**Hand-over after the customer visit**

The customer is a home-goods brand that sells only through its own web shop. They want a robot vacuum with a mopping pad, doing both jobs in one pass, to go with a self-emptying station that they already sell. Volume is 50,000 a year. Shop price is 249 euros, so our cost ex works, without the station, must stay under 95 euros.

**Use**
- Homes with hard floors, rugs and pets, often cleaned at night with the lights off. It must map the rooms in the dark.
- The rigid body passes between chair legs 400 mm apart and under furniture 110 mm off the floor.
- It crosses door sills up to 18 mm high.
- At most 4 kg with the tank empty.
- Label: 14.4 V, 36 W. It runs at least 60 minutes at that power, at 0.25 m/s or faster.
- Suction of at least 2.5 kPa. Room for 250 ml of dust and 300 ml of water.

**Station (fixed)**
- It supplies 20 V through two contacts 188 mm apart, 31 mm above the floor.
- Its emptying nozzle fits an opening of 26 x 15 mm, 31 mm left of the robot's middle and 50 mm up.

**Parcels and returns**
- Each robot travels alone by parcel and must survive a 0.8 m drop in its carton.
- Most returns of their last robot were for wound-up hair and leaking water. Owners must be able to clear hair from everything that turns on the floor, with a screwdriver at most.

**Standards:** IEC 60335-1 and 60335-2-2; UN 38.3 for the battery.

**Our side:** we mould plastic household appliances and buy in motors and electronics. We have no two-colour presses, and assembly is hand work with electric screwdrivers.

**Design reasoning**

## What the floor, the sill and the parcel ask

- **Weight:** 3.4 kg dry and 3.75 kg with 350 ml of water, so 37 N.
- **Knock:** ½ × 3.75 kg × (0.30 m/s)² = 0.17 J into furniture.
- **Sill:** the underside must not wedge on an 18 mm edge, and the wheels must still reach the floor.
- **Energy:** 36 W for an hour is 36 Wh. Four 3.2 Ah cells give 14.4 × 3.2 = 46 Wh.

A round body of 350 mm leaves 25 mm on each side between the chair legs and can turn on the spot.

## Five choices that set the layout

| Choice | Taken | Alternative | Why it loses |
|---|---|---|---|
| Dust and water | One drawer at the rear, dust above water | Side by side in the same bay | 300 g of water would sit about 36 mm off centre and feed the pad from one side |
| Drive wheels | Sprung swing arms | Fixed axles | The belly is 8 mm up at the axle; an 18 mm sill under it would lift fixed wheels 10 mm clear |
| Wiping | Still pad, fed by a pump | Two spinning pads | Two more 5 W motors and reducers would strain both the 36 W label and the cost aim |
| Mapping | Lidar in a turret | Camera | Blind in a dark room; the turret costs about 20 mm of height, which 110 mm allows |
| Main brush | Floating housing | Fixed in the belly | Its guard rides on the floor, so a rug would take weight off the wheels |

From front to rear come caster, flat battery, roller between the wheels, and drawer. The fan stands in the right flank beside the drawer. A side brush at the right front reaches at least 35 mm past the body, for skirting boards.

## Getting over the sill

The nose stands 21 mm up, so the bumper passes over an 18 mm sill, and the belly slopes down behind it. The wheels drop 32 mm.

Each spring pulls 17 N on the floor, 25 mm above the pivot. At the tyre, 58 mm away, that is 17 × 25 / 58 = 7.3 N. I reckon with 15 N on each wheel, so the arms rest on their upper stops and the ride height stays fixed.

To lift 15 N over the edge, a wheel of 35 mm radius needs 15 N × 30.6 mm = 0.46 N m. Friction alone would need a coefficient of 1.8, so the 2 mm tread blocks must hook the edge.

| Axis | Needed | Given | Reducer and bearings |
|---|---|---|---|
| Wheel | 0.13 N m (drag of a fifth of the weight); 0.46 at the sill | 0.2 rated, 0.7 peak | 55:1, greased plain bearings |
| Roller | 0.04 N m (2 N at 20 mm, allowed) | 0.045 rated, 0.11 peak | 7.4:1, greased journal and ball bearing |
| Side brush | 0.02 N m (0.3 N at 70 mm, allowed) | 0.035 rated, 0.15 peak | 30:1, plain bush |

The wheel turns at 82 rpm, which is 0.30 m/s. Its last gear pair sees 0.7 N m / 16 mm = 44 N. With 5.4 mm of face, module 0.8 and a form factor of 0.3, that is 34 MPa, a peak below the yield of acetal (about 60) and damp nylon (about 40); fatigue is to be tested.

All four gearboxes share one 12-tooth brass pinion. That serves the cost aim.

## Air, and fingers near the fan

Air goes from the roller through a soft bellows into the dust box, through the filter, and sideways to a bought 20 W blower rated at 2.8 kPa. With the drawer out, a finger could reach the impeller. Two bars split the 26 mm inlet into slots of about 7.6 mm, narrower than the 12 mm test finger. Its tapered tip still enters, so its reach to the blades, about 7 mm down, must be checked.

## Keeping the water in

Leaks come from seams, so the tank has one: its rim, welded to the dust box that forms its roof. The pump sits in a dry pocket that opens downward. A 3 mm silicone hose draws from a sump through a strainer, and another drips onto the mop plate, whose gutter spreads the water.

A full tank pulls the nose up when the robot speeds up. Three steel plates, 116 g together, sit ahead of the wheels; the 4 kg limit has room for them.

## Taking the knock

The bumper moves back 4 mm on two springs, from 1.5 N to 3 N. They store only 2.25 N × 4 mm = 9 mJ of the 170 mJ, so two pads on its strip then bear on the chassis. V-shaped guide windows turn a side knock into backward travel, which the light gates see.

## Pieces, materials and processes

At 50,000 a year every moulded piece earns a steel mould. Walls are mostly 2 to 2.5 mm with 0.7° of draft, and side openings need slides.

| Pieces | Material | Process |
|---|---|---|
| Chassis, covers, bumper, roller housing and guard | PC-ABS, for the parcel drop | Injection moulding |
| Wheel arm cases, lids, pivot caps | PA6-GF30, for stiffness | Injection moulding |
| Hubs, brush core, duct, mop plate, hatch | ABS | Injection moulding |
| Roller tube | ABS | Sawn from extruded tube |
| Tank, dust box, lid | PC, see-through and weldable | Injection moulding |
| Gears | Acetal meshing with PA6 | Injection moulding |
| Roller and brush gear cases, caster body | Acetal | Injection moulding |
| Tyres, brush arms, roller blades | TPE | Injection moulding, the last two over inserts |
| Bellows, plug, inlet flap, grommet | Silicone | Pressed |
| Seals; floor lip and port flap; pad | Foam; EPDM; microfibre | Die cut |
| Pivot pins, caster stem | C10C steel | Cold headed |
| Ballast; charging contacts | DC01 steel; phosphor bronze | Stamped |
| Springs; guard wires | Spring and stainless steel | Coiled; bent |

Without two-colour presses, the tyre is a separate moulding, locked on its hub by eight lugs. Motors, fan, lidar, pump, battery, filter, sensors and screws are bought.

## Wiring, building, mending

One main board lies flat in the front half. Of the 22 leads to the board, seven have a kind of plug to themselves. The two wheel leads share a kind, as do those of roller and side brush, and the nine three-way sensor leads, so no plug stops a swap there, and these leads need marks; the two charging leads share one kind of plug, but each is cut to reach the socket on its own side. Wheel and roller leads have slack at their pivots, and lidar and key leads have loops, so the top can be lifted before unplugging.

Gearboxes, roller module and drawer are built and tested aside. The chassis then takes fan, sensors, caster, wheels, roller housing, side brush drive, ballast, board and drawer. Top, bumper, battery and bottom cover follow, and roller, side brush and mop come last. Hand assembly gets mainly two thread sizes, 2.9 and 2.2 mm.

The roller guard opens with two finger latches, the caster pulls out, and one screw frees the side brush.

## Check against the brief

| Target | Verdict |
|---|---|
| 400 mm gap | Met: 350 mm; only the soft side brush reaches further |
| 110 mm height | Met: 99 mm at the turret's front edge |
| 4 kg | Met: 3.4 kg dry |
| 18 mm sill | Nose clears it at 21 mm; the climb is to be tested. The caster's 17 mm roller can't roll up the edge: its body must slide up, or get a flatter front |
| 14.4 V, 36 W | Voltage met. Motor, lidar and pump ratings add up to 41.5 W, so the running power is to be tested, board included; above 36 W, a smaller fan or motor is needed |
| 60 minutes | Met on paper: 46 Wh / 36 W = 77 minutes; to be tested with an aged pack |
| 0.25 m/s | Met: 0.30 m/s |
| 2.5 kPa | Fan rated at 2.8 kPa; losses to be tested |
| 250 ml dust, 300 ml water | Met: about 310 ml beside the filter, and about 350 ml |
| Mapping in the dark | Lidar needs no light; to be tested |
| Station | Contacts and port are at the given places; docking to be tested |
| Hair | Met for roller and side brush. The caster pulls out, but its roller stays on a pressed-in axle, so clearing it is to be tested; if hair stays, the axle must pull out. Missed at the drive wheels: their hub screws face inward, so the module must come out, upward and with the robot's top off. Before release it must come out downward instead, spring and all, on screws reached from below and with slack in its lead. The model doesn't have this change yet: its module still comes out upward |
| Rugs | Open: nothing lifts the wet pad off them. It needs a lift, or the buyer must be asked to let it mop only around rugs |
| Leaking water | Not shown: weld, grommet and plug are to be tested, and the stopped pump, as its outlet lies below the water; if it drips, it needs a valve |
| Parcel drop, standards | To be tested |
| 95 euros | Not costed, to be done before moulds are ordered; served by the still pad, brushed motors and shared pinion |

Weak spots that stay open:
- The robot rides 1.2° nose up, so the pad's front edge stands up to 0.5 mm off a flat floor; if it wipes badly, the pad must be thicker there.
- The wheel shafts have no lip seals, only the hubs' overlap; should grit or water get past in a test, seals must be added.
- A leaking weld means a new drawer body, so each must be tried before anything is fitted.
- The battery lies behind the side brush, with its one screw, and the bottom cover's eight.
- The turret has no switch of its own; the gyro must feel a knock there, and if tests show that it can't, a switch must be added.

design.py (build123d, millimetres) builds the pieces and their assembly, and ends with product, the parts list, where each made piece names the folder of its shop programs. Its other words: bodies: what moves as one, the first standing still; joins: how the copies of a body hold; joints: a tree, each at 0 in the pose drawn; stops: copies that meet at the end of a range; couples: gears, screws, belts and cables; followers: pushed along until they touch; rolls: how it runs on the floor; springs: their two ends; cables: drawn only; order: each copy with the way it comes from, and how far; show: about six seconds of the product at work; along: threaded on before the wire is fixed; bends: pressed aside as the other moves; limbs: a latch, tab or flap that bends as part of its piece; yearly: how many are made in a year; spec: the ratings, loads, sizes and flows of such a product; drives: what moves each axis. Part 1 of 4:

FILE: design.py
"""X is forward, Y is left; the robot is lifted, so both wheels hang on their springs."""
from functools import cache
from math import acos, asin, atan2, cos, degrees, hypot, pi, radians, sin, tan

from build123d import *


def polar(r, angle, x=0.0, y=0.0):
    return x + r * cos(radians(angle)), y + r * sin(radians(angle))


def both(*points):
    """Each point on the left and on the right."""
    return [(x, side * y) for x, y in points for side in SIDES]


# ---- Moulding and screws
SIDES = (1, -1)
DRAFT, WALL, THICK, SHELL, ROOT, PLAY = 0.7, 2.0, 2.4, 2.5, 3.0, 0.3  # ROOT: tall walls, at their foot
LEAN = tan(radians(DRAFT))
PILOT, CLEAR, HEAD, BOSS = 2.3, 3.3, 6.4, 6.4  # for 2.9 mm thread-forming screws
S_PILOT, S_CLEAR, S_HEAD, S_BOSS = 1.75, 2.5, 4.6, 4.8  # for 2.2 mm ones
POST_CORE, LEAD_IN = 3.0, 0.3

# ---- Body: radius and levels
BODY_R, HEIGHT = 175, 98
RIDE_FLOOR, NOSE_UP = 31.6, 1.2  # settled on its arms' stops, the robot has the floor here at its wheels, and the foot of its nose 21 mm up
BELLY, BELLY_R, COVER_R, COVER_RIM, COVER_LAND, COVER_REAR = 40, 133, 165, 48.8, 0.9, -74
COVER_RELIEF, COVER_RAMP = 0.5, (3, 0.7)  # the gap under the tank; length and rise of the ramp behind it
FLOOR = 52.3
FLOOR_TOP = FLOOR + THICK
DECK, DECK_R = 104, 160
DECK_TOP, TOP = DECK + SHELL, DECK + 2 * SHELL
FRONT_R, FLANK_R, FRONT_WALL_TOP, FLANK_X = 161.5, 172, 92, -9.6
SKIRT, SKIRT_TOP, BAY_GAP = 48.5, 95, 76
GRILLE_X, GRILLE_Z, GRILLE_PITCH, GRILLE_SLOT, GRILLE_SLOTS = (-108, -42), 58.5, 4.7, 1.8, 7
LABEL = (36, 87, -45, 45)
COVER_SCREWS = [(64, -70), (50, 57), (-53, 63), (-43, -67), *both((116, 69), (-26, 153))]
HOUSING_SCREWS, HOUSING_SEAT = both((126, 84), (46, 77), (5, 152), (-126, 84)), 97
RIBS = [((5, 145), (5, 159.5), 80), ((-26, 145), (-26, 168), 60.5), ((116, 69), (126, 84), 60.5), ((98, 44), (152.6, 44), 63),
        ((46, 77), (63, 99), 62)]  # from, to, top
FACE_HOOKS = [(146, 42, 0), (146, -42, 0), (85, 127, 90), (-75, 134, 90), (85, -127, -90), (-75, -134, -90)]
FACE_CATCH, HOOK_WIDE, HOOK_THICK, BARB = 99, 8, 1.2, 0.6

# ---- Bumper
BUMPER_Z, BUMPER_SHOULDER, BUMPER_LIP, BUMPER_END, BUMPER_TRAVEL = 52, 100, (165, 107.5), -4, 4
BUMPER_IN, LINER_Z, LINER_TOP = BODY_R - THICK, 53.5, 97
STRIP_Z, STRIP_IN, STRIP_NOTCH = 50, 158, 168.5
STRIP_SCREWS, STRIP_SEAT, STRIP_BOSS_TOP = both(*[polar(169, a) for a in (15.3, 31, 59, 87.7)]), 51.8, 61
GUIDE_PINS, GUIDE_D = both((18, 153)), 4
WINDOW_Z, WINDOW, SLOT_ANGLE, SLOT_Z, SLOT = 74.5, (54, 15), -77.5, 75, (18, 35)
BUMPER_FLOAT = 2  # how far it yields sideways
BUMPER_SPRING_Y, BUMPER_SPRING_Z, BUMPER_SPRING_X = 33, 64.5, (138, 163)
# The light gates look outward at an angle, so a knock on one side trips that side's gate alone; a knock ahead trips both at half travel
GATE_ANGLE, GATE_R, GATE_Z, GATE_GAP, FLAG_TIP = 26.5, 145.5, 62, 10, 154.6

# ---- Gear trains. A stage is (module, pinion teeth, wheel teeth, profile shift)
ARM_STAGES = [(0.5, 12, 56, 0.3), (0.7, 13, 46, 0.3), (0.8, 12, 40, 0.3)]
ROLLER_STAGES = [(0.5, 12, 60, 0.3), (0.8, 19, 28, 0)]
BRUSH_STAGES = [(0.5, 12, 64, 0.3), (0.5, 12, 68, 0.3)]


def axes_of(stages):
    """How far each shaft of a straight train lies from the motor's."""
    return [sum(m * (a + b) / 2 for m, a, b, _ in stages[:k + 1]) for k in range(len(stages))]


ARM_AXES, ROLLER_AXES, BRUSH_AXES = axes_of(ARM_STAGES), axes_of(ROLLER_STAGES), axes_of(BRUSH_STAGES)
ARM_DEEP, ROLLER_DEEP, BRUSH_DEEP = 12.6, 10.4, 9.6  # from the motor's face to the lid
ARM_PIN_FOOT, BRUSH_PIN_FOOT = -2, -1
GEAR_Z, LID, LID_SINK = WALL + PLAY, 2.4, 1.4
PIN_D, PIN_FIT, PIN_SEAT, PIN_RUN, PIVOT_D, PIVOT_FIT = 2, 1.97, 2.05, 2.2, 3, 2.97
PINION_WIDE, SHAFT_D, SHAFT_KNURL, MOTOR_D, MOTOR_LONG, MOTOR_HOLES = 3.5, 2, 2.03, 24.4, 30.8, 8.5
OUTPUT_D, SQUARE = 8, 5.6

# ---- Wheels
WHEEL_X, WHEEL_R, WHEEL_WIDE, HUB_R, TREAD_BLOCKS, TYRE_POCKETS, TYRE_STRETCH = -8, 35, 17, 29, 22, 40, 0.4
HUB_KEYS, HUB_KEY = 8, (1.2, 4, 6)  # lugs that lock the tyre round and across: height, width, length
ARM_Y, ARM_DROOP, ARM_LONG = 125, 34, ARM_AXES[-1]
PIVOT_X, PIVOT_Z = polar(ARM_LONG, ARM_DROOP, WHEEL_X, WHEEL_R)
SWING = round(ARM_DROOP - degrees(asin((PIVOT_Z - WHEEL_R - RIDE_FLOOR) / ARM_LONG)), 1)
floor_at = lambda x: round(RIDE_FLOOR - (x - PIVOT_X + ARM_LONG) * tan(radians(NOSE_UP)), 1)
ARM_OUTLINE = [(0, 15.5), (ARM_AXES[1], 19.5), (ARM_LONG, 19.5)]
ARM_SCREWS = [(-10.8, 0), *both((48, 16.2))]
HORN_R, HORN_ANGLE, HORN_D = 26, 107, 4  # the spring's peg
NOSE_R, NOSE_ANGLE, NOSE_D = 20, 14, 4.4  # the stop finger
HORN_X, HORN_Z = polar(HORN_R, HORN_ANGLE, PIVOT_X, PIVOT_Z)
NOSE_X, NOSE_Z = polar(NOSE_R, NOSE_ANGLE, PIVOT_X, PIVOT_Z)
NOSE_LOW = polar(NOSE_R, NOSE_ANGLE - SWING, PIVOT_X, PIVOT_Z)
SPRING_Y, ANCHOR_X, ANCHOR_D = 132.3, -45, 4.2
WELL_IN, WELL_OUT, WELL_REAR = 103, 143, -56
SADDLE_R, SLEEVE_R = 14.75, 14.5
ARM_OUT = ARM_Y + ARM_DEEP + LID
CAP_Z, CAP_SCREWS = 84, [(23, 100.5), (63, 99)]
DROP_SWITCH_Y, DROP_TRAVEL = 116, 1.2

# ---- Roller. It is drawn hanging. On the floor its guard rides on four plastic skids, 1.8 mm higher: the blades bite 1.3 mm and the wires clear by 1.7
ROLLER_X, ROLLER_Z, ROLLER_R, TUBE_D, TUBE_WALL, TUBE_HALF = 3, 48, 20, 20, 3, 82
TWIST, ROLLER_TURNED, WIRE_Y, WIRE_D = 30, -5, 29, 1.1
TUFT_ROWS, TUFT_D = [3.25 + 6.5 * k for k in range(4)] + [35.3 + 6.5 * k for k in range(7)], 2.5
FLOAT_X, FLOAT_Z, TRUNNION_D, EAR_Y = -42, 60, 4.4, 34
TUNNEL_R, TUNNEL_Y, SPLIT = 21.5, (-90, 89), 43
ROLLER_TRAIN = 138  # the way from roller to motor
ROLLER_MOTOR = polar(ROLLER_AXES[-1], ROLLER_TRAIN, ROLLER_X, ROLLER_Z)
ROLLER_OUTLINE = [(0, 14.7), (ROLLER_AXES[0], 18), (ROLLER_AXES[1], 14.7)]
ROLLER_SCREWS = [(-10.8, 0), *both((17, 18.4))]
GUARD_PROFILE = [(-30, 33.8), (-11, 30.5), (5, 30.2), (21, 36.3), (31.5, 40.2)]
GUARD_HALF, GUARD_SOLE, GUARD_END, MOUTH, OPENING = 104.4, 2.1, (93, 42), (-11, 21, -85, 85), (-33, 34.6)  # GUARD_END: beyond this y its rim is this high
GUARD_SKIDS, GUARD_SKID_LOW, LIP = (90, 101), (4, 29.3), (-17, 7.6, 1.2)  # LIP: rear edge, width, thickness
TONGUE_Y, TONGUE_WIDE, TONGUE_TIP, LEDGE_TOP, CATCH_DEEP = 20, 9, 27.8, 45, 0.8
FINGER_X, FINGER_HOLE, FINGER_Y, FINGER_TOP = (-27, -22.2), (40.2, 62), 49.8, 62  # the guard's latches; FINGER_Y is the face that a finger presses
WIRE_PATH = [(23.2, 41.4), (23.2, 35.9), (4, 31.6), (-15, 33), (-15, 37)]
DUCT_Z, DUCT, DUCT_END, BELLOWS_END = 84, (52, 20), -40, -58.5  # the bin presses the bellows in, and suction holds its flared lip on
KEEPER_Y, KEEPER_SPAN = 40.6, 6.5
KEEPER_Z = FLOAT_Z + TRUNNION_D / 2 + 0.15
FLOAT_STOP = (21.3, 96.5)  # where the guard's rim meets the chassis
_rim = (FLOAT_STOP[0] - FLOAT_X, GUARD_END[1] - FLOAT_Z)
FLOAT_RISE = round(degrees(asin((FLOOR - FLOAT_Z) / hypot(*_rim)) - atan2(_rim[1], _rim[0])), 1)
FLOAT_RUN = round(degrees((floor_at(GUARD_SKID_LOW[0]) - GUARD_SKID_LOW[1]) / (GUARD_SKID_LOW[0] - FLOAT_X)), 1)

# ---- Side brush and caster
BRUSH_X, BRUSH_Y, BRUSH_Z, BRUSH_HUB_R, BRUSH_HUB_HIGH = 90, -119, 35, 14, 8.6  # its axis stands upright
BRUSH_KNEE, BRUSH_SLOPE, BRUSH_TURNED, BRISTLE_LONG, BUNDLE_D = (38, -11.5), 42, 30, 33, 2.3
DISH_Z, DISH_R, COLLAR_D = 44, 52, 24
BRUSH_FACE = FLOOR_TOP + 1 + LID + BRUSH_DEEP
BRUSH_OUTLINE = [(0, 14), (BRUSH_AXES[0], 19), (BRUSH_AXES[1], 19.9)]
BRUSH_SCREWS, BRUSH_EARS = [(-10.8, 0), *both((28.6, 16.9))], both((8, 20.5))
CASTER_X, CASTER_R, CASTER_TRAIL, CASTER_TURNED, CASTER_D, CASTER_WIDE = 128, 21, 8, 133, 17, 19
CASTER_AXLE = floor_at(CASTER_X) + CASTER_D / 2
CASTER_ROOF, CASTER_SLEEVE = 60.2, 70
STEM_D, STEM_ENDS, STEM_COLLAR, STEM_GROOVE, STEM_RING = 4, (-6.3, 14), (7, 1.2), (11.2, 12.3, 3.2), (3, 0.7)  # heights from the collar's underside
STEM_Z = CASTER_ROOF - 0.1 - STEM_COLLAR[1]

# ---- Bin, tank and mop
BIN_FRONT, BIN_R, TANK_HALF, BOX_HALF = -58, 174, 72, 75
TANK_Z, BOX_Z, LID_Z = 42.5, 70.5, 101
TANK_FLOOR, BOX_FLOOR = TANK_Z + WALL, BOX_Z + WALL
BULKHEAD, RAILS = BIN_FRONT + 0.4, (TANK_HALF, -TANK_HALF - 0.4)  # the fan's gasket presses the bin against the left rail
FOAM, SQUEEZED = 3, 2.1  # foam seals, free and fitted
BOX_RIM = LID_Z - SQUEEZED
BOX_CORNER, BOX_WEDGE = (-151, 59), 5  # the right wall runs in by this angle, so that the gasket closes on it only in the last 10 mm
GRIP = (-161, 17)  # the finger's recess in the tank: its back, its half width
POCKET, POCKET_ROOF, NOZZLE, PUMP_SCREW, HATCH_SCREW, CONTACT_Z = (-93, BIN_FRONT - 2.2, -10, 39), 66.3, (-89, 6), (-80, 28), (-85, 17), 58
PUMP_Z, PUMP_PORTS, HOSE_D, GROMMET_D, STRAINER_D = 60.4, [(32, 11.4), (22, 7)], 3, 6, 4  # ports: inlet, outlet
(INLET_Y, INLET_Z), (_, OUTLET_Z) = [(PUMP_SCREW[1] - y, PUMP_Z - z) for y, z in PUMP_PORTS]
LATCH_X, LATCH_WELL, LATCH_Z, LATCH_TRAVEL, LATCH_BARB = -154, (-139.6, 9.3), 97, 2.2, -147
HINGE_X, HINGE_Z, HINGE_R, HINGE_Y, HEEL = -54.8, 100.7, 2.7, (33, 39, 45), (3.8, 2.4)  # HINGE_Y: the box's lug, then the lid's knuckle
HINGE_FIT = PIN_D - 0.01  # a tighter hole would craze the polycarbonate; the pin's knurl holds it
LID_SWING = round(degrees(atan2(*HEEL) + asin((HINGE_X - BIN_FRONT + LEAN * (BOX_RIM - BOX_Z)) / hypot(*HEEL))))
CATCH_X, CATCH_Y, CATCH_Z, CATCH_WIDE, CATCH_TAB = -152.3, 67, 85, 8, (-157.5, 77)
FILLER, FILLER_D, NECK_D, NECK_TOP, FILLER_BAY = (-72, 59.5), 16, 20, 84.5, (-85, 47)
PORT_ANGLE, PORT_R, PORT, PORT_Z, FLAP_DRILL, WASHER = 169.5, 169.8, (26, 15), 85, 1.8, 0.5
INLET, INLET_FLAP_Z, INLET_PEG_Y, INLET_PEG_D = (DUCT[0] - 4, DUCT[1] - 4.6), 94.4, 29, 2.6
FILTER_X, FILTER_Y, FILTER_TOP, FILTER_THICK, FILTER_KEY = (5.4, 89.4), SHELL + 0.2 + SQUEEZED, 97.5, 20, 3  # along and off the right wall
SUCTION, SUCTION_X, SUCTION_Z = (44, 14), 60, 87.3
MOP_Z, MOP_R, MOP_FRONT, PAD_R, PAD_THICK, PAD_FRONT = 37, 171, -76, 168, 3, -81
MOP_HOOK_X, MOP_LUG, SKID_X, SKID_HALF, SKID_SCREW = (-92, -142), 48.9, -158, 39, (-165, 0)
SUMP, SUMP_Z = (-153, -96, 68), MOP_Z + THICK  # the tank's floor dips onto the mop plate: rear, front, half width
TAPES, TAPE_THICK = [(-112, 0), (-142, 0)], 0.6  # the tape's backing; its hooks lie in the pad

# ---- Fan, lidar, battery, boards and sensors
FAN_X, FAN_Y, FAN_R, FAN_Z, FAN_HIGH, FAN_INLET = -90, -107.5, 31, 55.2, 20, 26
FAN_SCREWS = [(-62, -84.5), (-126, -100)]
FAN_BAR, FAN_BAR_PITCH = 1.7, 9.2  # two bars across the inlet keep a finger from the impeller while the bin is out
HOOD_Z, HOOD_GAP = FAN_Z + FAN_HIGH + WALL, 1.9
LIDAR_X, LIDAR_R, LIDAR_MOTOR, SEAT_R, SEAT_Z, LIDAR_Z = 42, 29, 50, 41, 92, 97
LIDAR_SCREWS = [polar(34, a, LIDAR_X) for a in (0, 90, 180)]
TURRET_R, TURRET_LEGS = 39, [polar(35, a, LIDAR_X) for a in (45, 135, 225, 315)]
BATTERY, BATTERY_Z, BATTERY_HIGH, BAY_ROOF = (58.5, 95.5, -59, 73), BELLY + SHELL, 20.5, 63.3
PACK_SOCKET, PACK_SOCKET_Z, PACK_EAR, PACK_PLUG_Z = (77, 77.6), 72, 11, 52  # the pack comes out on its long leads and is then unplugged
BOARD, BOARD_Z, BOARD_THICK = (58, 138, -60, 74), 74, 1.6
BOARD_SCREWS = [(63, -55), (63, 69), (133, -55), (133, 57), (84, 7), (116, 30)]
BUTTONS, BUTTON_D, BUTTON_TRAVEL, KEY_Z, KEY_BOARD = both((120, 12)), 13, 0.3, 95.9, (102, 130, -30, 30)
KEY_SCREWS = both((120, 25.5))
CLIFFS = [(155, 19.7, 1), (155, -19.7, -1), (154.8, 68, -1), (154.8, -68, 1)]  # radius, angle, side of the ear
CLIFF_EAR, SENSOR_EAR, CLIFF_HOLE = 14.5, 1.5, (9, 5.4)  # the hole passes a three-way JST PH plug
DOCK_SCREW, DOCK_Z, WALL_SENSOR_R, WALL_SENSOR_Z, WALL_EAR = (145, 0), 68, 157.5, 60, 12.5
SPEAKER, SPEAKER_Z, SPEAKER_SPAN = (-92, 112), 62, 20
CHARGE_ANGLE, CHARGE_R, CHARGE_Z, CHARGE_WIDE, CHARGE_THICK, CHARGE_LEG, CHARGE_BEND = 147, 162, 74, 14, 0.4, 18, 1
RECEIVER_HIGH, LIDAR_HOLE = 10, (54, -12)
BALLAST, BALLAST_THICK, BALLAST_SCREWS = (76, 112, 84, 122), 4, [(86, 110), (102, 95)]
SOCKETS = {"battery": (77, 66, 0, 3, "VH"), "charge plus": (90, 69, 0, 2, "EH"), "charge minus": (104, -46, 0, 2, "EH"), "speaker": (97, 35, 0, 2, "ZH"),
           "left wheel": (63, 53, 90, 8, "PH"), "right wheel": (79, -55, 0, 8, "PH"), "roller": (63, 37, 90, 2, "XH"), "side brush": (95, -55, 0, 2, "XH"),
           "pump": (63, 27, 90, 2, "PH"), "fan": (92, -46, 0, 4, "PH"), "wall": (107, -55, 0, 4, "ZH"), "lidar": (63, -15, 90, 5, "ZH"), "keys": (133, -14, 90, 5, "PH"),
           "left cliff": (111, 69, 0, 3, "PH"), "left front cliff": (123, 69, 0, 3, "PH"), "right cliff": (120, -55, 0, 3, "PH"),
           "right front cliff": (133, -43, 90, 3, "PH"), "left gate": (133, 40, 90, 3, "PH"), "right gate": (133, -30, 90, 3, "PH"),
           "front beacon": (133, 14, 90, 3, "PH"), "left beacon": (100, 69, 0, 3, "PH"), "right beacon": (116, -46, 0, 3, "PH")}
PITCH = {"VH": 3.96, "XH": 2.5, "EH": 2.5, "PH": 2, "ZH": 1.5}
KEY_SOCKET = (107, 0)


# ---- Sketches
def poly(*points, r=0):
    face = Face(Wire.make_polygon([Vector(*p) for p in points]))
    return face.fillet_2d(r, face.vertices()) if r else face


def rect(x0, x1, y0, y1, r=0):
    (x0, x1), (y0, y1) = sorted((x0, x1)), sorted((y0, y1))
    return poly((x0, y0), (x1, y0), (x1, y1), (x0, y1), r=r)


def centred(wide, high, r=0, x=0, y=0):
    return rect(x - wide / 2, x + wide / 2, y - high / 2, y + high / 2, r)


def disc(r, x=0, y=0):
    return Face(Wire.make_circle(r, Plane((x, y, 0))))


def chain(*points):
    """A closed outline: a point leads on in a line, a list [through, to] in an arc."""
    edges, at = [], points[0]
    for p in (*points[1:], points[0]):
        to = p[1] if isinstance(p, list) else p
        if hypot(to[0] - at[0], to[1] - at[1]) > 1e-6:
            edges.append(Edge.make_three_point_arc(at, *p) if isinstance(p, list) else Edge.make_line(at, to))
        at = to
    return Face(Wire(edges))


def sector(r0, r1, a0, a1):
    middle = (a0 + a1) / 2
    return chain(polar(r0, a0), polar(r1, a0), [polar(r1, middle), polar(r1, a1)], polar(r0, a1), [polar(r0, middle), polar(r0, a0)])


def pod(circles, inset=0):
    """The outline round circles (x, r) that stand in a row on X."""
    c = [(x, r - inset) for x, r in circles]
    turns = [degrees(acos((a[1] - b[1]) / (b[0] - a[0]))) for a, b in zip(c, c[1:])]
    on = lambda k, angle: polar(c[k][1], angle, c[k][0])
    points, last = [on(0, turns[0]), [on(0, 180), on(0, -turns[0])]], len(c) - 1
    for k in range(1, last):
        points += [on(k, -turns[k - 1]), [on(k, -(turns[k - 1] + turns[k]) / 2), on(k, -turns[k])]]
    points += [on(last, -turns[-1]), [on(last, 0), on(last, turns[-1])]]
    for k in range(last - 1, 0, -1):
        points += [on(k, turns[k]), [on(k, (turns[k - 1] + turns[k]) / 2), on(k, turns[k - 1])]]
    return chain(*points)


def obround(wide, high):
    half = abs(wide - high) / 2
    face = pod([(-half, min(wide, high) / 2), (half, min(wide, high) / 2)])
    return face if wide > high else face.rotate(Axis.Z, 90)


def one(shape):
    return shape.faces()[0]


def rounded(face, r, where=lambda v: True):
    return face.fillet_2d(r, [v for v in face.vertices() if where(v)])


def teeth(module, count, shift, phase):
    """Involute teeth of 20 degrees, each thinned by a tenth of the module for backlash."""
    pitch, pressure = module * count / 2, radians(20)
    base, tip, root = pitch * cos(pressure), pitch + module * (1 + shift), pitch - module * (1.25 - shift)
    involute = lambda a: tan(a) - a
    half = lambda r: degrees(module * (pi / 2 + 2 * shift * tan(pressure) - 0.1) / 2 / pitch + involute(pressure) - involute(acos(base / max(r, base))))
    foot, points = base if base > root + 0.1 else root, []
    for k in range(count):
        at = lambda r, side: polar(r, (k + phase) * 360 / count + side * half(r))
        points += [at(root, -1), at(foot, -1), [at((foot + tip) / 2, -1), at(tip, -1)], at(tip, 1), [at((foot + tip) / 2, 1), at(foot, 1)], at(root, 1)]
    return chain(*points)


def pinion_teeth(stage):
    return teeth(stage[0], stage[1], stage[3], 0)


def wheel_teeth(stage):
    return teeth(stage[0], stage[2], -stage[3], 0.5)


# ---- Features
def straight(face, z0, z1):
    return Solid.extrude(Pos(0, 0, z0) * face, Vector(0, 0, z1 - z0))


def drawn(face, z0, z1, draft=DRAFT):
    """An extrusion with draft: it has the sketch's size at z0 and narrows toward z1."""
    solid = straight(face, z0, z1)
    sides = [f for f in solid.faces() if abs(f.normal_at().Z) < 0.5]
    return solid.draft(sides, Plane((0, 0, z0), z_dir=(0, 0, 1 if z1 > z0 else -1)), draft)


def block(x0, x1, y0, y1, z0, z1):
    return straight(rect(x0, x1, y0, y1), z0, z1)


def rib(x0, x1, y0, y1, root, tip):
    return drawn(rect(x0, x1, y0, y1), root, tip)


def rod(x, y, d, z0, z1):
    return straight(disc(d / 2, x, y), z0, z1)


def boss(x, y, d, root, tip):
    """A drafted pin, or the hole that one leaves: d across at its tip."""
    return Solid.make_cone(d / 2 + LEAN * abs(tip - root), d / 2, abs(tip - root), Plane((x, y, root), z_dir=(0, 0, 1 if tip > root else -1)))


def pilot(x, y, d, mouth, end):
    """A cored hole with a lead-in and draft, d across halfway down."""
    way, taper = 1 if end > mouth else -1, LEAN * abs(end - mouth) / 2
    return Pos(x, y) * turned((0, mouth - way * 0.01), (d / 2 + taper + LEAD_IN, mouth - way * 0.01), (d / 2 + taper, mouth + way * LEAD_IN), (d / 2 - taper, end),
                              (0, end))


def brace(a, b, thick, root, tip):
    """A rib from one point to another."""
    return drawn(spun(degrees(atan2(b[1] - a[1], b[0] - a[0])), *a) * rect(0, hypot(b[0] - a[0], b[1] - a[1]), -thick / 2, thick / 2), root, tip)


def turned(*profile):
    """A revolve about Z of an outline in (radius, height)."""
    return Solid.revolve(Plane.XZ * chain(*profile), 360, Axis.Z)


def across(face, y0, y1):
    """A sketch in (x, z), extruded along Y."""
    return Solid.extrude(Pos(0, y0, 0) * (Plane.XZ * face), Vector(0, y1 - y0, 0))


def facing(angle, z=0, x=0, y=0):
    """The frame of an upright wall that looks out at this angle: its Z points outward and its Y up."""
    return Location(Plane((x, y, z), x_dir=(*polar(1, angle + 90), 0), z_dir=(*polar(1, angle), 0)))


def spun(angle, x=0, y=0, z=0):
    return Location((x, y, z), (0, 0, angle))


def twins(*solids):
    """Features of the left side, and their mirror images on the right."""
    return [*solids, *(s.mirror(Plane.XZ) for s in solids)]


def join(*solids):
    add(list(solids))


def cut(*solids):
    add(list(solids), mode=Mode.SUBTRACT)


def hook(wide, root, z, thick=HOOK_THICK):
    """A snap hook that stands on root, looks toward +X and catches at z, on a ramp of 45 degrees that lets go at a firm pull.
    It leans a little, so that the steel under its barb draws out."""
    way, lean, reach = 1 if z > root else -1, LEAN * abs(z - root), PLAY + BARB
    barb = [(0, -PLAY), (reach, BARB), (reach, BARB + 0.4), (0, 2.6), (0.1 - thick, 2.6)]
    outline = poly((-thick - lean, root), (-lean, root), *[(x, z + way * rise) for x, rise in barb])
    return across(outline, -wide, wide) & rib(-5, 5, -wide / 2, wide / 2, root, z + 3 * way)


def hook_window(wide, root, z):
    """The steel that forms a barb's underside comes up through this."""
    return rib(-0.4, 3.4, -wide / 2 - 0.7, wide / 2 + 0.7, root, z + BARB)


# ---- Frames of the modules
def arm_frame(side):
    return Location(Plane((PIVOT_X, side * ARM_Y, PIVOT_Z), x_dir=(-cos(radians(ARM_DROOP)), 0, -sin(radians(ARM_DROOP))), z_dir=(0, side, 0)))


def on_arm(r, angle):
    """A point of the left arm, given by its angle above the robot's X."""
    return polar(r, 180 + ARM_DROOP - angle)


def cliff_frame(r, angle, ear):
    return spun(angle + 90 * ear, *polar(r, angle), FLOOR)


def spot(place, x=0, y=0, z=0):
    return tuple((place * Pos(x, y, z)).position)


ROLLER_DRIVE = Location(Plane((ROLLER_MOTOR[0], TUNNEL_Y[1], ROLLER_MOTOR[1]), x_dir=(-cos(radians(ROLLER_TRAIN)), 0, -sin(radians(ROLLER_TRAIN))), z_dir=(0, 1, 0)))
ROLLER_AXIS = Location(Plane((ROLLER_X, 0, ROLLER_Z), x_dir=(1, 0, 0), z_dir=(0, 1, 0)))
ROLLER_FRAME = ROLLER_AXIS * spun(ROLLER_TURNED)
BRUSH_DRIVE = Location(Plane((BRUSH_X, BRUSH_Y + BRUSH_AXES[-1], BRUSH_FACE), x_dir=(0, -1, 0), z_dir=(0, 0, -1)))
BRUSH_FRAME = spun(BRUSH_TURNED, BRUSH_X, BRUSH_Y, BRUSH_Z)
BRISTLE_FRAMES = [spun(a) * Location((BRUSH_KNEE[0], 0, BRUSH_KNEE[1]), (0, 90 + BRUSH_SLOPE, 0)) for a in (0, 120, 240)]
CASTER_FRAME = spun(CASTER_TURNED, CASTER_X)
CASTER_AXLE_FRAME = Location((CASTER_TRAIL, 0, CASTER_AXLE), (90, 0, 0))
WALL_SENSOR_FRAME = spun(SLOT_ANGLE, *polar(WALL_SENSOR_R, SLOT_ANGLE), WALL_SENSOR_Z)
PORT_FRAME = facing(PORT_ANGLE, PORT_Z) * Pos(0, 0, PORT_R)
FLAP_SCREWS = [(-PORT[0] / 2 - 5, y) for y in (-5, 5)]
RIGHT_WALL = spun(BOX_WEDGE, BOX_CORNER[0], -BOX_HALF)  # X runs forward along the dust box's wall, Y into the box
SUCTION_FRAME = RIGHT_WALL * facing(90, SUCTION_Z, SUCTION_X)
GATE_FRAMES = [spun(side * GATE_ANGLE, *polar(GATE_R, side * GATE_ANGLE)) for side in SIDES]
LIP_SLOPE = degrees(atan2(GUARD_PROFILE[0][1] - GUARD_PROFILE[1][1], GUARD_PROFILE[1][0] - GUARD_PROFILE[0][0]))
LIP_FRAME = Location((LIP[0], 0, GUARD_PROFILE[1][1] + (MOUTH[0] - LIP[0]) * tan(radians(LIP_SLOPE))), (0, LIP_SLOPE, 0))


# ======== Body
def belly(lift, rim_r):
    """The underside as a solid: a flat belly that rises to a round rim."""
    rear, flat = COVER_REAR - 6, BELLY_R - 2
    side = degrees(acos(rear / rim_r))
    low = chain((0, -BELLY_R), [(BELLY_R, 0), (0, BELLY_R)], (rear, flat), (rear, -flat))
    high = chain((0, -rim_r), [(rim_r, 0), (0, rim_r)], [polar(rim_r, (90 + side) / 2), polar(rim_r, side)], polar(rim_r, -side),
                 [polar(rim_r, -(90 + side) / 2), (0, -rim_r)])
    return Solid.make_loft([(Pos(0, 0, BELLY + lift) * low).outer_wire(), (Pos(0, 0, COVER_RIM + lift) * high).outer_wire()], ruled=True) + straight(high,
        COVER_RIM + lift, COVER_RIM + lift + COVER_LAND)


def dish(lift):
    """The hollow in which the side brush turns."""
    top, low = DISH_Z + lift, BELLY + lift - 0.3
    profile = [(0, top), (28, top), [(34, top - 0.6), (40, top - 2.3)], [(46, low + 0.7), (DISH_R, low)], (DISH_R, 30), (0, 30)]
    return spun(-60, BRUSH_X, BRUSH_Y) * turned(*profile)


def make_bottom_cover():
    front = OPENING[1]
    with BuildPart() as cover:
        join(belly(0, COVER_R))
        cut(belly(SHELL, COVER_R - 1.5) - dish(SHELL))
        cut(dish(0))
        skin = belly(1, COVER_R - 1) + rod(0, 0, 2 * COVER_R - 4, COVER_RIM + COVER_LAND, FLOOR + 1)
        standing = [boss(x, y, HEAD + 3.2, BELLY, FLOOR) for x, y in COVER_SCREWS] + [boss(CASTER_X, 0, 2 * CASTER_R + 6, BELLY, FLOOR)]
        standing += twins(rib(COVER_REAR - 1, COVER_REAR + 2.2, BAY_GAP, 144, BELLY, FLOOR))
        join(*[(s & skin) - dish(1) for s in standing])
        cut(rib(-100, COVER_REAR + 0.25, -180, 180, 30, 60), *twins(rib(-10.5, -5.5, FRONT_R + 0.6, 170, 60, SKIRT - 0.2)))
        # Room for the tank as far as the bulkhead, with a ramp that leads it in
        sill, (run, rise) = TANK_Z - COVER_RELIEF, COVER_RAMP
        bay = poly((COVER_REAR, sill - rise), (COVER_REAR + run, sill), (BULKHEAD, sill), (BULKHEAD + LEAN * (FLOOR_TOP - sill), FLOOR_TOP), (COVER_REAR, FLOOR_TOP))
        cut(across(bay, 1 - BAY_GAP, BAY_GAP - 1))
        # Openings for roller, wheels, caster, side brush and cliff sensors
        roller = poly((-31.5, -106), (19.6, -106), (front, -79), (front, 79), (19.6, 106), (-31.5, 106))
        rear = WELL_REAR + 5
        wheel = poly((rear, 104.5), (28, 104.5), (28, 121), (41, 121), (41, WELL_OUT - 0.5), (-34, WELL_OUT - 0.5), (-34, 126), (rear, 126))
        cut(straight(roller, 30, 51), *twins(straight(wheel, 30, 51)), boss(CASTER_X, 0, 2 * CASTER_R + 2, FLOOR + 1, BELLY - 1),
            rod(BRUSH_X, BRUSH_Y, COLLAR_D + 1, 30, 51),
            *[cliff_frame(*c) * room for c in CLIFFS for room in (straight(centred(23, 11, 1), -20, 0), rod(CLIFF_EAR, 0, S_HEAD + 0.6, -3.7, 0))])
        cut(*[boss(x, y, HEAD, BELLY - 1, FLOOR - WALL) for x, y in COVER_SCREWS], *[rod(x, y, CLEAR, BELLY, FLOOR + 1) for x, y in COVER_SCREWS])
        extrude(Pos(0, 0, BELLY) * rounded(rect(*LABEL), 7, lambda v: v.X > LABEL[0] + 1 and v.Y < 0), 0.4, dir=(0, 0, 1), mode=Mode.SUBTRACT)  # seat of the rating label
    return cover.part


def make_chassis():
    """It carries every module."""
    top, wall_in = FLOOR_TOP, FRONT_R - ROOT
    x0, x1, y0, y1 = BATTERY
    bay = rect(x0 - 0.7, x1 + 0.7, y0 - 0.7, y1 + 8.4, 1)
    fan_posts = [(x, y, FAN_Z + FAN_HIGH - WALL) for x, y in FAN_SCREWS]
    posts = [(x, y, HOUSING_SEAT) for x, y in HOUSING_SCREWS] + [(x, y, CAP_Z) for x, y in both(*CAP_SCREWS)] + fan_posts + [(x, y, CHARGE_Z)
        for x, y in both(polar(CHARGE_R, CHARGE_ANGLE))]
    small = [(*spot(cliff_frame(*c), CLIFF_EAR)[:2], 58.5) for c in CLIFFS]
    seats = [(*spot(BRUSH_DRIVE, x, y)[:2], BRUSH_FACE - WALL) for x, y in BRUSH_EARS] + [spot(place, z=GATE_Z) for place in GATE_FRAMES]
    seats += [(x, y, KEEPER_Z) for x, y in both(*[(FLOAT_X + s * KEEPER_SPAN, KEEPER_Y) for s in SIDES])] + [(*spot(WALL_SENSOR_FRAME, 0, -WALL_EAR)[:2], WALL_SENSOR_Z),
        (-48, 0, CONTACT_Z + 2)]
    seats += [(SPEAKER[0] + s * SPEAKER_SPAN, SPEAKER[1], SPEAKER_Z) for s in SIDES] + [(PACK_SOCKET[0] + PACK_EAR, PACK_SOCKET[1], PACK_SOCKET_Z)]
    over_bay = lambda x: x < x1
    roof = DECK - 0.4
    with BuildPart() as chassis:
        # Floor, with a sunk rim on each rear flank
        extrude(Pos(0, 0, FLOOR) * disc(FRONT_R), THICK)
        extrude(Pos(0, 0, FLOOR) * one(disc(FLANK_R) & poly((-200, -200), (FLANK_X - 31, -200), (FLANK_X, -166.6), (FLANK_X, 166.6), (FLANK_X - 31, 200), (-200, 200))),
                THICK, dir=(0, 0, 1))
        join(*twins(drawn(sector(COVER_R + 0.4, FLANK_R, 94.6, 152), FLOOR, FLOOR - 3)))
        cut(*twins(drawn(sector(COVER_R + 2.4, FLANK_R - 2, 104.5, 129), top, FLOOR - 1.2)))
        # The wall behind the bumper, open at sensors, flags, springs, pivot pins and the side brush
        spans = [(-92, -85), (-72.5, -62), (-44, -29.5), (-23.5, -16), (16, 23.5), (29.5, 73), (78.5, 92)]
        join(*[drawn(sector(wall_in, FRONT_R, a, b), top, FRONT_WALL_TOP) for a, b in spans])
        # Battery bay, caster well, wheel wells and the walls of the bin's bay
        join(drawn(rect(x0 - 3.1, x1 + 3.1, y0 - 3.1, y1 + 10.8, 5), top, BAY_ROOF + THICK), boss(CASTER_X, 0, 2 * CASTER_R + 8.6, top, CASTER_ROOF + THICK),
             boss(CASTER_X, 0, 8.4, CASTER_ROOF, CASTER_SLEEVE))
        well = poly((WELL_REAR - THICK, WELL_IN), (60, WELL_IN), (60, WELL_IN + THICK), (WELL_REAR, WELL_IN + THICK), (WELL_REAR, WELL_OUT), (45, WELL_OUT),
                    (45, WELL_OUT + ROOT), (WELL_REAR - THICK, WELL_OUT + ROOT))
        join(*twins(drawn(well, top, roof) - [block(17, 70, WELL_IN - 1, WELL_IN + 5, CAP_Z - 2, TOP), rib(-4, 14, WELL_OUT - 1, WELL_OUT + 5, TOP, 80)],
                    rib(24, 57, WELL_IN, WELL_IN + THICK, FLOOR, 47), rib(PIVOT_X - 4, PIVOT_X + 4, ARM_OUT + PLAY, WELL_OUT + 1.3, top, PIVOT_Z + 5),
                    boss(ANCHOR_X, SPRING_Y, ANCHOR_D - 0.5, top, DECK - 2),
                    rib(WELL_REAR - 1, ANCHOR_X, SPRING_Y - 1, SPRING_Y + 1, top, HORN_Z - 2),
                    rib(NOSE_LOW[0] - 1.5, NOSE_LOW[0] + 1.5, 107, 112, top, NOSE_LOW[1] - NOSE_D / 2)),
             *[drawn(one(rect(-160, BULKHEAD + 1, y, y + side * ROOT) & disc(FLANK_R - 1)), top, BOX_Z - 0.1) for y, side in zip(RAILS, SIDES)],
             rib(BULKHEAD, BULKHEAD + ROOT, RAILS[1] - ROOT, RAILS[0] + ROOT, top, roof))
        # Walls of the rear flanks; cross walls under the deck, notched for cables; ribs that tie the bosses and stiffen the floor; the battery's frame
        join(*twins(*[drawn(sector(FLANK_R - 3.4, FLANK_R - 0.4, a, b), top, FRONT_WALL_TOP) for a, b in ((95.2, 103.5), (136, 143.5))]),
             *twins(*[brace(a, b, ROOT, top, z) for a, b, z in (((-38, 145), (-38, 165.5), FRONT_WALL_TOP - 1), ((-126, 74), (-126, 114), BOX_Z - 1),
                 ((46, -0.5), (46, 77), BOX_Z))]),
             brace((-38, -59), (-38, -104), ROOT, top, roof) - rib(-42, -34, -99, -87, TOP, 89),
             brace((-55.5, 74), (-55.5, 104), THICK, top, roof) - rib(-59, -52, 88, 100, TOP, 89),
             *twins(*[brace(a, b, 1.6, top, z) for a, b, z in RIBS]), brace((116, 30), (116, 69), 1.6, top, 60.5),
             drawn(rect(x0 - 3.1, x1 + 3.1, y0 - 3.1, y1 + 10.8, 5), FLOOR, BATTERY_Z + 0.5), *[brace((x, -52), (x, 48), 1.8, FLOOR, BATTERY_Z + 0.5) for x in (-50, 42)])
        # Flared cradles of the bumper springs, saddles of the roller housing, backs of the charging contacts
        sx, sy = BUMPER_SPRING_X[0], BUMPER_SPRING_Y
        cradle = poly((sx - 2, sy - 5.5), (sx + 9, sy - 8), (sx + 9, sy - 6), (sx - 0.1, sy - 3.5), (sx - 0.1, sy + 3.5), (sx + 9, sy + 6), (sx + 9, sy + 8),
                      (sx - 2, sy + 5.5))
        ramp = poly((sx - 1, top), (sx + 9, top), (sx + 8.9, BUMPER_SPRING_Z - 6.4), (sx + 2, BUMPER_SPRING_Z - 3.4), (sx - 1, BUMPER_SPRING_Z - 3.4))
        join(*twins(drawn(cradle, top, BUMPER_SPRING_Z + 5), across(ramp, sy - 2, sy + 2) & rib(sx - 2, sx + 10, sy - 0.9, sy + 0.9, top, BUMPER_SPRING_Z),
                    rib(FLOAT_X - KEEPER_SPAN, FLOAT_X + KEEPER_SPAN, KEEPER_Y - 1.6, KEEPER_Y + 1.6, top, KEEPER_Z),
                    drawn(sector(FLANK_R - 2, FLANK_R, CHARGE_ANGLE - 2.3, CHARGE_ANGLE + 2.3), top, CHARGE_Z - 2)))
        # Ribs that aim the light gates and the dock receiver
        join(*twins(*[GATE_FRAMES[0] * rib(4.5, 8.5, s * (GATE_GAP / 2 + 3.6), s * (GATE_GAP / 2 + 5.2), top, GATE_Z) for s in SIDES],
                    rib(DOCK_SCREW[0] + 3.2, DOCK_SCREW[0] + 4.95, 8, 11, CASTER_ROOF + 1, DOCK_Z + 2.5)))
        # Posts and bosses
        join(*[boss(x, y, BOSS, top, z) for x, y, z in posts], *[boss(x, y, BOSS, top, 61) for x, y in COVER_SCREWS],
             *[boss(x, y, S_BOSS, top, z) for x, y, z in small + seats],
             *[boss(x, y, BOSS, BAY_ROOF + 1 if over_bay(x) else top, BOARD_Z) for x, y in BOARD_SCREWS], boss(*DOCK_SCREW, S_BOSS, CASTER_ROOF + 1, DOCK_Z),
             *[boss(x, y, BOSS, FLOOR, 47) for x, y in BALLAST_SCREWS], *[boss(x, y, GUIDE_D, FLOOR, STRIP_Z) for x, y in GUIDE_PINS])
        # Rooms and openings
        wheel = poly((WELL_REAR, WELL_IN + THICK), (51, WELL_IN + THICK), (51, ARM_OUT + PLAY), (34, ARM_OUT + PLAY), (34, WELL_OUT), (-40, WELL_OUT), (-40, 126),
                     (WELL_REAR, 126))
        front = [(OPENING[1], 84), (29.5, FLOAT_STOP[1]), (19.5, FLOAT_STOP[1]), (19.5, WELL_IN)]
        roller = poly((OPENING[0], -WELL_IN), *[(x, -y) for x, y in front[::-1]], *front, (-43, WELL_IN), (-43, 86), (OPENING[0], 86))
        cut(drawn(bay, BATTERY_Z, BAY_ROOF) - [rib(x - 0.9, x + 0.9, y1 + PLAY, y1 + 9, BAY_ROOF, BAY_ROOF - 6) for x in (x0 + 7, x1 - 7)],
            boss(CASTER_X, 0, 2 * CASTER_R + 4, FLOOR - 1, CASTER_ROOF), straight(roller, FLOOR, top), block(-180, BULKHEAD, *RAILS, FLOOR, top),
            *twins(straight(wheel, FLOOR, top), block(31, 50, 99, WELL_IN, FLOOR, top)),
            spun(degrees(atan2(BRUSH_Y, BRUSH_X)), BRUSH_X, BRUSH_Y) * straight(pod([(0, COLLAR_D / 2 + 0.5), (20, COLLAR_D / 2 + 0.5)]), FLOOR, top))
        saddle = lambda x, z, r, high: chain((x - r - 0.03 * high, z + high), (x - r, z), [(x, z - r), (x + r, z)], (x + r + 0.03 * high, z + high))
        cut(*twins(across(saddle(PIVOT_X, PIVOT_Z, SADDLE_R, 20), WELL_IN - 1, WELL_IN + THICK + 1),
                   across(saddle(FLOAT_X, FLOAT_Z, TRUNNION_D / 2 + 0.1, 4), KEEPER_Y - 3, KEEPER_Y + 3),
                   across(disc(PIVOT_FIT / 2, PIVOT_X, PIVOT_Z), ARM_OUT - 1, WELL_OUT + 4)),
            rib(BULKHEAD - 2, BULKHEAD + 5, -32, 32, TOP, 65.5), rib(BULKHEAD - 2, BULKHEAD + 5, -HINGE_Y[2] - 2, HINGE_Y[2] + 2, TOP, 91),
            rib(BULKHEAD - 2, BULKHEAD + 4, -7, 7, 70, CONTACT_Z + 2))
        # Screw holes, post cores and cable holes
        blind = [(x, y, z, 10) for x, y, z in posts] + [(x, y, BOARD_Z, 9) for x, y in BOARD_SCREWS]
        tall = [(x, y, z) for x, y, z in posts] + [(x, y, BOARD_Z) for x, y in BOARD_SCREWS if not over_bay(x)]
        cut(*[pilot(x, y, PILOT, z, z - deep) for x, y, z, deep in blind], *[boss(x, y, POST_CORE, FLOOR - 4, z - 11.6) for x, y, z in tall],
            *[pilot(x, y, PILOT, FLOOR, 61.1) for x, y in COVER_SCREWS], *[pilot(x, y, PILOT, top, 46.9) for x, y in BALLAST_SCREWS],
            *[pilot(x, y, S_PILOT, FLOOR, z + 0.1) for x, y, z in small],
            *[pilot(x, y, S_PILOT, z, max(z - 7, FLOOR + 1.2)) for x, y, z in seats], pilot(*DOCK_SCREW, S_PILOT, DOCK_Z, CASTER_ROOF + 1.2),
            pilot(CASTER_X, 0, STEM_D + 0.3, CASTER_ROOF, CASTER_SLEEVE + 0.1),
            *[cliff_frame(*c) * straight(centred(*CLIFF_HOLE, 0.5), -1, THICK) for c in CLIFFS], straight(centred(14.8, 6.4, 0.5, *PACK_SOCKET), BAY_ROOF - 1, BAY_ROOF + 4))
    return chassis.part


@cache
def flanks(inset):
    """The rear half of the body, less inset all round."""
    r, drop = BODY_R - inset, 1.2 * inset
    profile = turned((0, SKIRT - inset), (r + LEAN * inset, SKIRT - inset), (r - 0.6, SKIRT_TOP - drop / 2), (DECK_R + 0.5 - inset * 0.7, DECK_TOP - inset),
                     (0, DECK_TOP - inset))
    front, corner = -6.5 - inset * 0.8, 168 - inset * 0.6
    return profile & drawn(poly((-190, -187), (front - 17.6, -corner - 19), (front, -corner), (front, corner), (front - 17.6, corner + 19), (-190, 187)), SKIRT - 5, TOP)


@cache
def housing_room():
    """All that the upper housing leaves free below it."""
    notch = rib(-190, -100, -BAY_GAP - 0.7, BAY_GAP + 0.7, SKIRT - 1, TOP) - rod(0, 0, 2 * DECK_R - 1, DECK - 0.01, TOP + 1)
    contacts = twins(spun(CHARGE_ANGLE) * rib(168, 180, -CHARGE_WIDE / 2 - 1, CHARGE_WIDE / 2 + 1, SKIRT - 1, CHARGE_Z + RECEIVER_HIGH + 1))
    return flanks(SHELL).fuse(boss(0, 0, 2 * (DECK_R - THICK), SKIRT - 1, DECK), boss(0, 0, 2 * FRONT_R + 2, SKIRT - 1, FRONT_WALL_TOP + 1), notch, *contacts).clean()


def grille_slots(side):
    middle, long = sum(GRILLE_X) / 2, GRILLE_X[1] - GRILLE_X[0]
    return [facing(90 * side, GRILLE_Z + k * GRILLE_PITCH, middle) * drawn(centred(long, GRILLE_SLOT + 0.5), 180, 130) for k in range(GRILLE_SLOTS)]


def lidar_seat(inset):
    return spun(-90, LIDAR_X) * pod([(0, SEAT_R + WALL), (LIDAR_MOTOR, 16 + WALL)], inset)


def make_upper_housing():
    with BuildPart() as housing:
        join(flanks(0), boss(0, 0, 2 * DECK_R, FRONT_WALL_TOP + 1, DECK_TOP))
        cut(housing_room())
        cut(*grille_slots(-1), *grille_slots(1))  # the left grille lets the speaker out
        # Lidar seat, screw cups, catches of the faceplate and bosses of the key board
        join(drawn(lidar_seat(0), DECK + 1, SEAT_Z - WALL), *[boss(x, y, HEAD + 3.4, DECK + 1, HOUSING_SEAT) for x, y in HOUSING_SCREWS],
             *[spun(a, x, y) * rib(PLAY, PLAY + 1.8, -HOOK_WIDE / 2 - 1, HOOK_WIDE / 2 + 1, DECK, FACE_CATCH + 0.1) for x, y, a in FACE_HOOKS],
             *[boss(x, y, S_BOSS, DECK + 1, KEY_Z + BOARD_THICK) for x, y in KEY_SCREWS])
        # Side walls of the bin's bay and ribs under the deck
        join(rib(-136, BULKHEAD - 1, BAY_GAP + 0.7, BAY_GAP + 3.4, DECK, BOX_Z + 5), rib(-136, -121, -BAY_GAP - 3.4, -BAY_GAP - 0.7, DECK, BOX_Z + 5),
             *twins(*[brace(a, b, 1.5, DECK, DECK - 4) for a, b in (((95, 0), (95, 110)), ((-48, 56), (140, 56)), ((55, 90), (115, 90)), ((-48, 36), (0, 36)))]))
        cut(drawn(lidar_seat(WALL), DECK_TOP + 1, SEAT_Z), *[boss(x, y, HEAD, DECK_TOP + 1, HOUSING_SEAT + WALL) for x, y in HOUSING_SCREWS])
        join(*[boss(x, y, S_BOSS, SEAT_Z - 1, LIDAR_Z) for x, y in LIDAR_SCREWS], *[boss(x, y, HEAD + 3.4, SEAT_Z - 1, LIDAR_Z) for x, y in TURRET_LEGS])
        cut(*[boss(x, y, HEAD, SEAT_Z - 3, LIDAR_Z - WALL) for x, y in TURRET_LEGS], *[rod(x, y, CLEAR, SEAT_Z, TOP) for x, y in TURRET_LEGS + HOUSING_SCREWS],
            *[pilot(x, y, S_PILOT, LIDAR_Z, SEAT_Z - 1) for x, y in LIDAR_SCREWS], *[pilot(x, y, S_PILOT, KEY_Z + BOARD_THICK, DECK + 0.5) for x, y in KEY_SCREWS],
            *[rod(x, y, BUTTON_D + 0.5, DECK - 1, TOP) for x, y in BUTTONS],
            *[spun(a, x, y) * block(-HOOK_THICK - 1.5, PLAY, -HOOK_WIDE / 2 - 0.6, HOOK_WIDE / 2 + 0.6, DECK, TOP) for x, y, a in FACE_HOOKS],
            rod(LIDAR_X, -LIDAR_MOTOR, MOTOR_D + 2, SEAT_Z - 3, SEAT_Z + 1), straight(centred(7, 13, 2, *LIDAR_HOLE), SEAT_Z - 3, SEAT_Z + 1),
            block(LATCH_BARB - 0.1, LATCH_BARB + 6, -7, 7, DECK - 1, TOP))
    return housing.part


DECK_SPRUE, SCAR = (-40, 0, 6), 0.6  # place and diameter of the upper housing's sprue; the room that the scar of a gate needs


def make_faceplate():
    """A recess underneath clears the scar of the deck's sprue."""
    with BuildPart() as plate:
        with Locations((0, 0, DECK_TOP)):
            Cylinder(DECK_R - 0.5, SHELL, align=(Align.CENTER, Align.CENTER, Align.MIN))
        fillet(plate.edges().sort_by(Axis.Z)[-1], 1)
        join(Pos(LIDAR_X) * turned((TURRET_R, TOP - 1), (TURRET_R + 4.5, TOP - 1), (TURRET_R + 4.5, TOP), (TURRET_R + 2.2, TOP + 1.6), (TURRET_R, TOP + 1.6)),
             *[spun(a, x, y) * hook(HOOK_WIDE, DECK_TOP, FACE_CATCH) for x, y, a in FACE_HOOKS])
        cut(boss(LIDAR_X, 0, 2 * TURRET_R + 1.4, TOP + 2, DECK_TOP - 1), *[rod(x, y, BUTTON_D + 0.6, DECK, TOP + 1) for x, y in BUTTONS],
            rod(*DECK_SPRUE[:2], DECK_SPRUE[2] + 3, DECK_TOP, DECK_TOP + SCAR))
    return plate.part


TURRET_TOP = floor_at(LIDAR_X) + HEIGHT
TURRET_RIM, TURRET_PLATE = TURRET_TOP - 7, (37.2, 0.5)

def make_turret_cover():
    """Its long legs take a knock at full speed with 45 MPa. They are cored from above, under the plate."""
    roof = TURRET_TOP - THICK
    with BuildPart() as turret:
        join(boss(LIDAR_X, 0, 2 * TURRET_R - 0.2, TURRET_RIM, TURRET_TOP))
        fillet(turret.edges().sort_by(Axis.Z)[-1], 1.2)
        cut(Pos(LIDAR_X) * turned((0, TURRET_RIM - 1), (TURRET_R - 1.9, TURRET_RIM - 1), (TURRET_R - 2.1, roof - 1), (TURRET_R - 3.1, roof), (0, roof)))
        join(*[boss(x, y, BOSS, roof + 0.5, LIDAR_Z) for x, y in TURRET_LEGS])
        cut(*[pilot(x, y, PILOT, LIDAR_Z, LIDAR_Z + 10) for x, y in TURRET_LEGS], *[boss(x, y, POST_CORE - 0.3, TURRET_TOP, LIDAR_Z + 12) for x, y in TURRET_LEGS],
            rod(LIDAR_X, 0, 2 * TURRET_PLATE[0] + 0.4, TURRET_TOP - TURRET_PLATE[1], TURRET_TOP))
    return turret.part


def make_turret_plate():
    with BuildPart() as plate:
        extrude(disc(TURRET_PLATE[0]), TURRET_PLATE[1], dir=(0, 0, 1))
    return plate.part


def make_button():
    """It lies on its switch with play under the deck, so that no tolerance keeps the switch pressed."""
    r, high, flange = BUTTON_D / 2, TOP - DECK + 1.7, 1.2
    with BuildPart() as button:
        join(turned((0, high), (r - 0.7, high), (r - 0.06, high - 0.6), (r, flange), (r + 1.5, flange), (r + 1.5, 0), (r - 1.3, 0), (r - 1.4, high - 1.5),
                    (1.3, high - 1.5), (1.2, 0), (0, 0)))
    return button.part


# ======== Bumper
def bumper_half():
    return rib(BUMPER_END, 200, -200, 200, BUMPER_Z, TOP + 2)


@cache
def bumper_room():
    lip_r, lip_z = BUMPER_LIP
    return turned((0, BUMPER_Z - 1), (BUMPER_IN + LEAN, BUMPER_Z - 1), (BUMPER_IN - 0.6, BUMPER_SHOULDER - 1.1), (lip_r, lip_z - 2.5), (lip_r, lip_z + 1), (0, lip_z + 1))


def bumper_windows():
    """The front window and the wall sensor's upright slot."""
    return [facing(0, WINDOW_Z) * drawn(obround(WINDOW[0] + 0.2, WINDOW[1] + 0.2), 178, 166),
            facing(-90, SLOT_Z, polar(BODY_R - 1, SLOT_ANGLE)[0]) * drawn(obround(*SLOT), 177, 163, 3)]


def make_bumper():
    lip_r, lip_z = BUMPER_LIP
    with BuildPart() as bumper:
        join(turned((0, BUMPER_Z), (BODY_R - 0.6, BUMPER_Z), (BODY_R, BUMPER_Z + 0.6), (BODY_R - 0.55, BUMPER_SHOULDER - 1.5),
                    [(BODY_R - 0.9, BUMPER_SHOULDER - 0.1), (BODY_R - 1.8, BUMPER_SHOULDER + 1)], (lip_r + 0.8, lip_z), (0, lip_z)))
        add(bumper_half(), mode=Mode.INTERSECT)
        cut(bumper_room(), *bumper_windows())
        skin = bumper.faces().filter_by(lambda f: f.inner_wires()).sort_by(Axis.X)[-1]
        chamfer(skin.inner_wires().sort_by(Axis.Y)[0].edges(), 0.9)  # round the wall sensor's slot
        cut(drawn(rect(BUMPER_IN - 2, BUMPER_IN + SCAR, -5, 5), BUMPER_Z, LINER_Z + 3))  # room for the scar of the liner's gate
    return bumper.part


def liner_fins():
    """A spring's seat with the pilot that grips it, and the flag of a light gate: the place of each, its underside and its top in (x, z)."""
    wall, seat, z = BUMPER_IN - 1.6, BUMPER_SPRING_X[1], BUMPER_SPRING_Z
    behind = (wall ** 2 - BUMPER_SPRING_Y ** 2) ** 0.5
    return [(Pos(0, BUMPER_SPRING_Y), [(behind, LINER_Z), (seat + 0.1, LINER_Z), (seat, z - 2.58), (seat - 3, z - 2.55), (seat - 8, z - 1)],
             [(seat - 7.9, z + 1), (seat - 3, z + 2.55), (seat, z + 2.58), (seat + 0.03, z + 4), (behind, z + 4)]),
            (spun(GATE_ANGLE), [(wall, LINER_Z), (166.2, LINER_Z), (165.2, GATE_Z + 2.4), (FLAG_TIP, GATE_Z + 2.4)], [(FLAG_TIP + 0.1, GATE_Z + 7.4), (wall, GATE_Z + 7.4)])]


def liner_notch():
    """Room for the side brush's gearbox."""
    return drawn(sector(160, 180, -57.5, -46.5), LINER_Z - 1, BRUSH_FACE + 1)


def make_bumper_liner():
    """The dark frame inside the bumper, with the strip's bosses."""
    slot_x = polar(BODY_R - 1, SLOT_ANGLE)[0]
    with BuildPart() as liner:
        join(drawn(sector(BUMPER_IN - ROOT, BUMPER_IN - 0.06, -90.6, 90.6), LINER_Z, LINER_TOP))
        cut(rib(150, 180, -WINDOW[0] / 2 - 4.5, WINDOW[0] / 2 + 4.5, TOP, WINDOW_Z - 11),
            rib(slot_x - SLOT[0] / 2 - 1, slot_x + SLOT[0] / 2 + 1, -180, -150, TOP, SLOT_Z - SLOT[1] / 2 - 0.5), liner_notch())
        join(*[boss(x, y, S_BOSS, LINER_Z, STRIP_BOSS_TOP) for x, y in STRIP_SCREWS],
             *twins(*[place * (across(poly(*under, *over), -2, 2) & rib(130, 180, -1, 1, LINER_Z, TOP - 30)) for place, under, over in liner_fins()]))
        cut(*[pilot(x, y, S_PILOT, LINER_Z, STRIP_BOSS_TOP - 1.2) for x, y in STRIP_SCREWS])
    return liner.part


def guide_window():
    """The room of a guide pin in the strip: the springs centre the pin in a V, up whose flanks a knock from the side drives the bumper back."""
    half = [(BUMPER_FLOAT, BUMPER_FLOAT), (BUMPER_TRAVEL - 1.5, BUMPER_FLOAT), (BUMPER_TRAVEL, BUMPER_FLOAT - 1.5)]
    return Face(poly((0, 0), *[(x, -y) for x, y in half], *half[::-1]).outer_wire().offset_2d(GUIDE_D / 2 + 0.05))


def make_bumper_strip():
    """Its nose is thicker. Two pads on it take a hard knock straight into the chassis."""
    with BuildPart() as strip:
        join(turned((STRIP_IN, STRIP_Z), (BODY_R - 3, STRIP_Z), (BODY_R - 2.8, STRIP_Z - 0.7), (BODY_R - 1.4, STRIP_Z - 0.7), (BODY_R - 0.6, STRIP_Z + 0.2),
                    (BODY_R - 0.6, BUMPER_Z), (STRIP_IN, BUMPER_Z)))
        cut(block(-200, -2, -200, 200, 40, 60))
        join(straight(sector(COVER_R + 1.2, BUMPER_IN - 0.3, -90.4, 90.4), BUMPER_Z, LINER_Z),
             straight(sector(COVER_R + 4.6, BODY_R - 2.5, -14.2, 14.2), STRIP_Z - 0.9, STRIP_Z + 1),
             *twins(straight(Pos(BUMPER_TRAVEL) * sector(FRONT_R, FRONT_R + 2, 3, 11), BUMPER_Z, LINER_Z), straight(rect(8, 31, 146, 160, 2), STRIP_Z, BUMPER_Z)))
        notches = [(STRIP_NOTCH, 16.8, 26), (STRIP_NOTCH, 62.5, 73), (164.6, 14, 29), (164.6, 60, 74.5)]
        cut(*twins(*[straight(sector(150, r, a, b), 45, 55) for r, a, b in notches]), straight(sector(150, STRIP_NOTCH, -57, -47), 45, 55))
        cut(*[straight(Pos(x, y) * guide_window(), 45, 55) for x, y in GUIDE_PINS],
            *[rod(x, y, S_CLEAR, 45, 55) for x, y in STRIP_SCREWS], *[rod(x, y, S_HEAD, 45, STRIP_SEAT) for x, y in STRIP_SCREWS])
    return strip.part


def bent(r):
    """A cylinder about the robot's axis, seen from a window's frame."""
    return across(disc(r), -30, 30)


WINDOW_BACK = BUMPER_IN - 1.8


def make_front_window():
    with BuildPart() as window:
        join(straight(obround(WINDOW[0] - 0.3, WINDOW[1] - 0.3), 150, 180) & bent(BODY_R - 1),
             straight(obround(WINDOW[0] + 5, WINDOW[1] + 4), 150, 180) & bent(BUMPER_IN - 0.42))
        cut(bent(WINDOW_BACK))
    return window.part


def coil(outer, wire, long):
    with BuildPart() as spring:
        Cylinder(outer / 2, long, align=(Align.CENTER, Align.CENTER, Align.MIN))
        Hole(outer / 2 - wire)
    return spring.part


# Coil springs: (outer diameter, wire, fitted length, free length, active coils, ends)
SPRINGS = {"bumper": (6.4, 0.5, BUMPER_SPRING_X[1] - BUMPER_SPRING_X[0], 29, 16, "closed"), "latch": (8.4, 0.6, LATCH_Z - BOX_FLOOR, 34, 10, "closed"),
           "wheel": (8, 0.9, round(HORN_X - ANCHOR_X - (HORN_D + ANCHOR_D) / 2 + 0.15, 1), 58.5, 50, "hooks")}
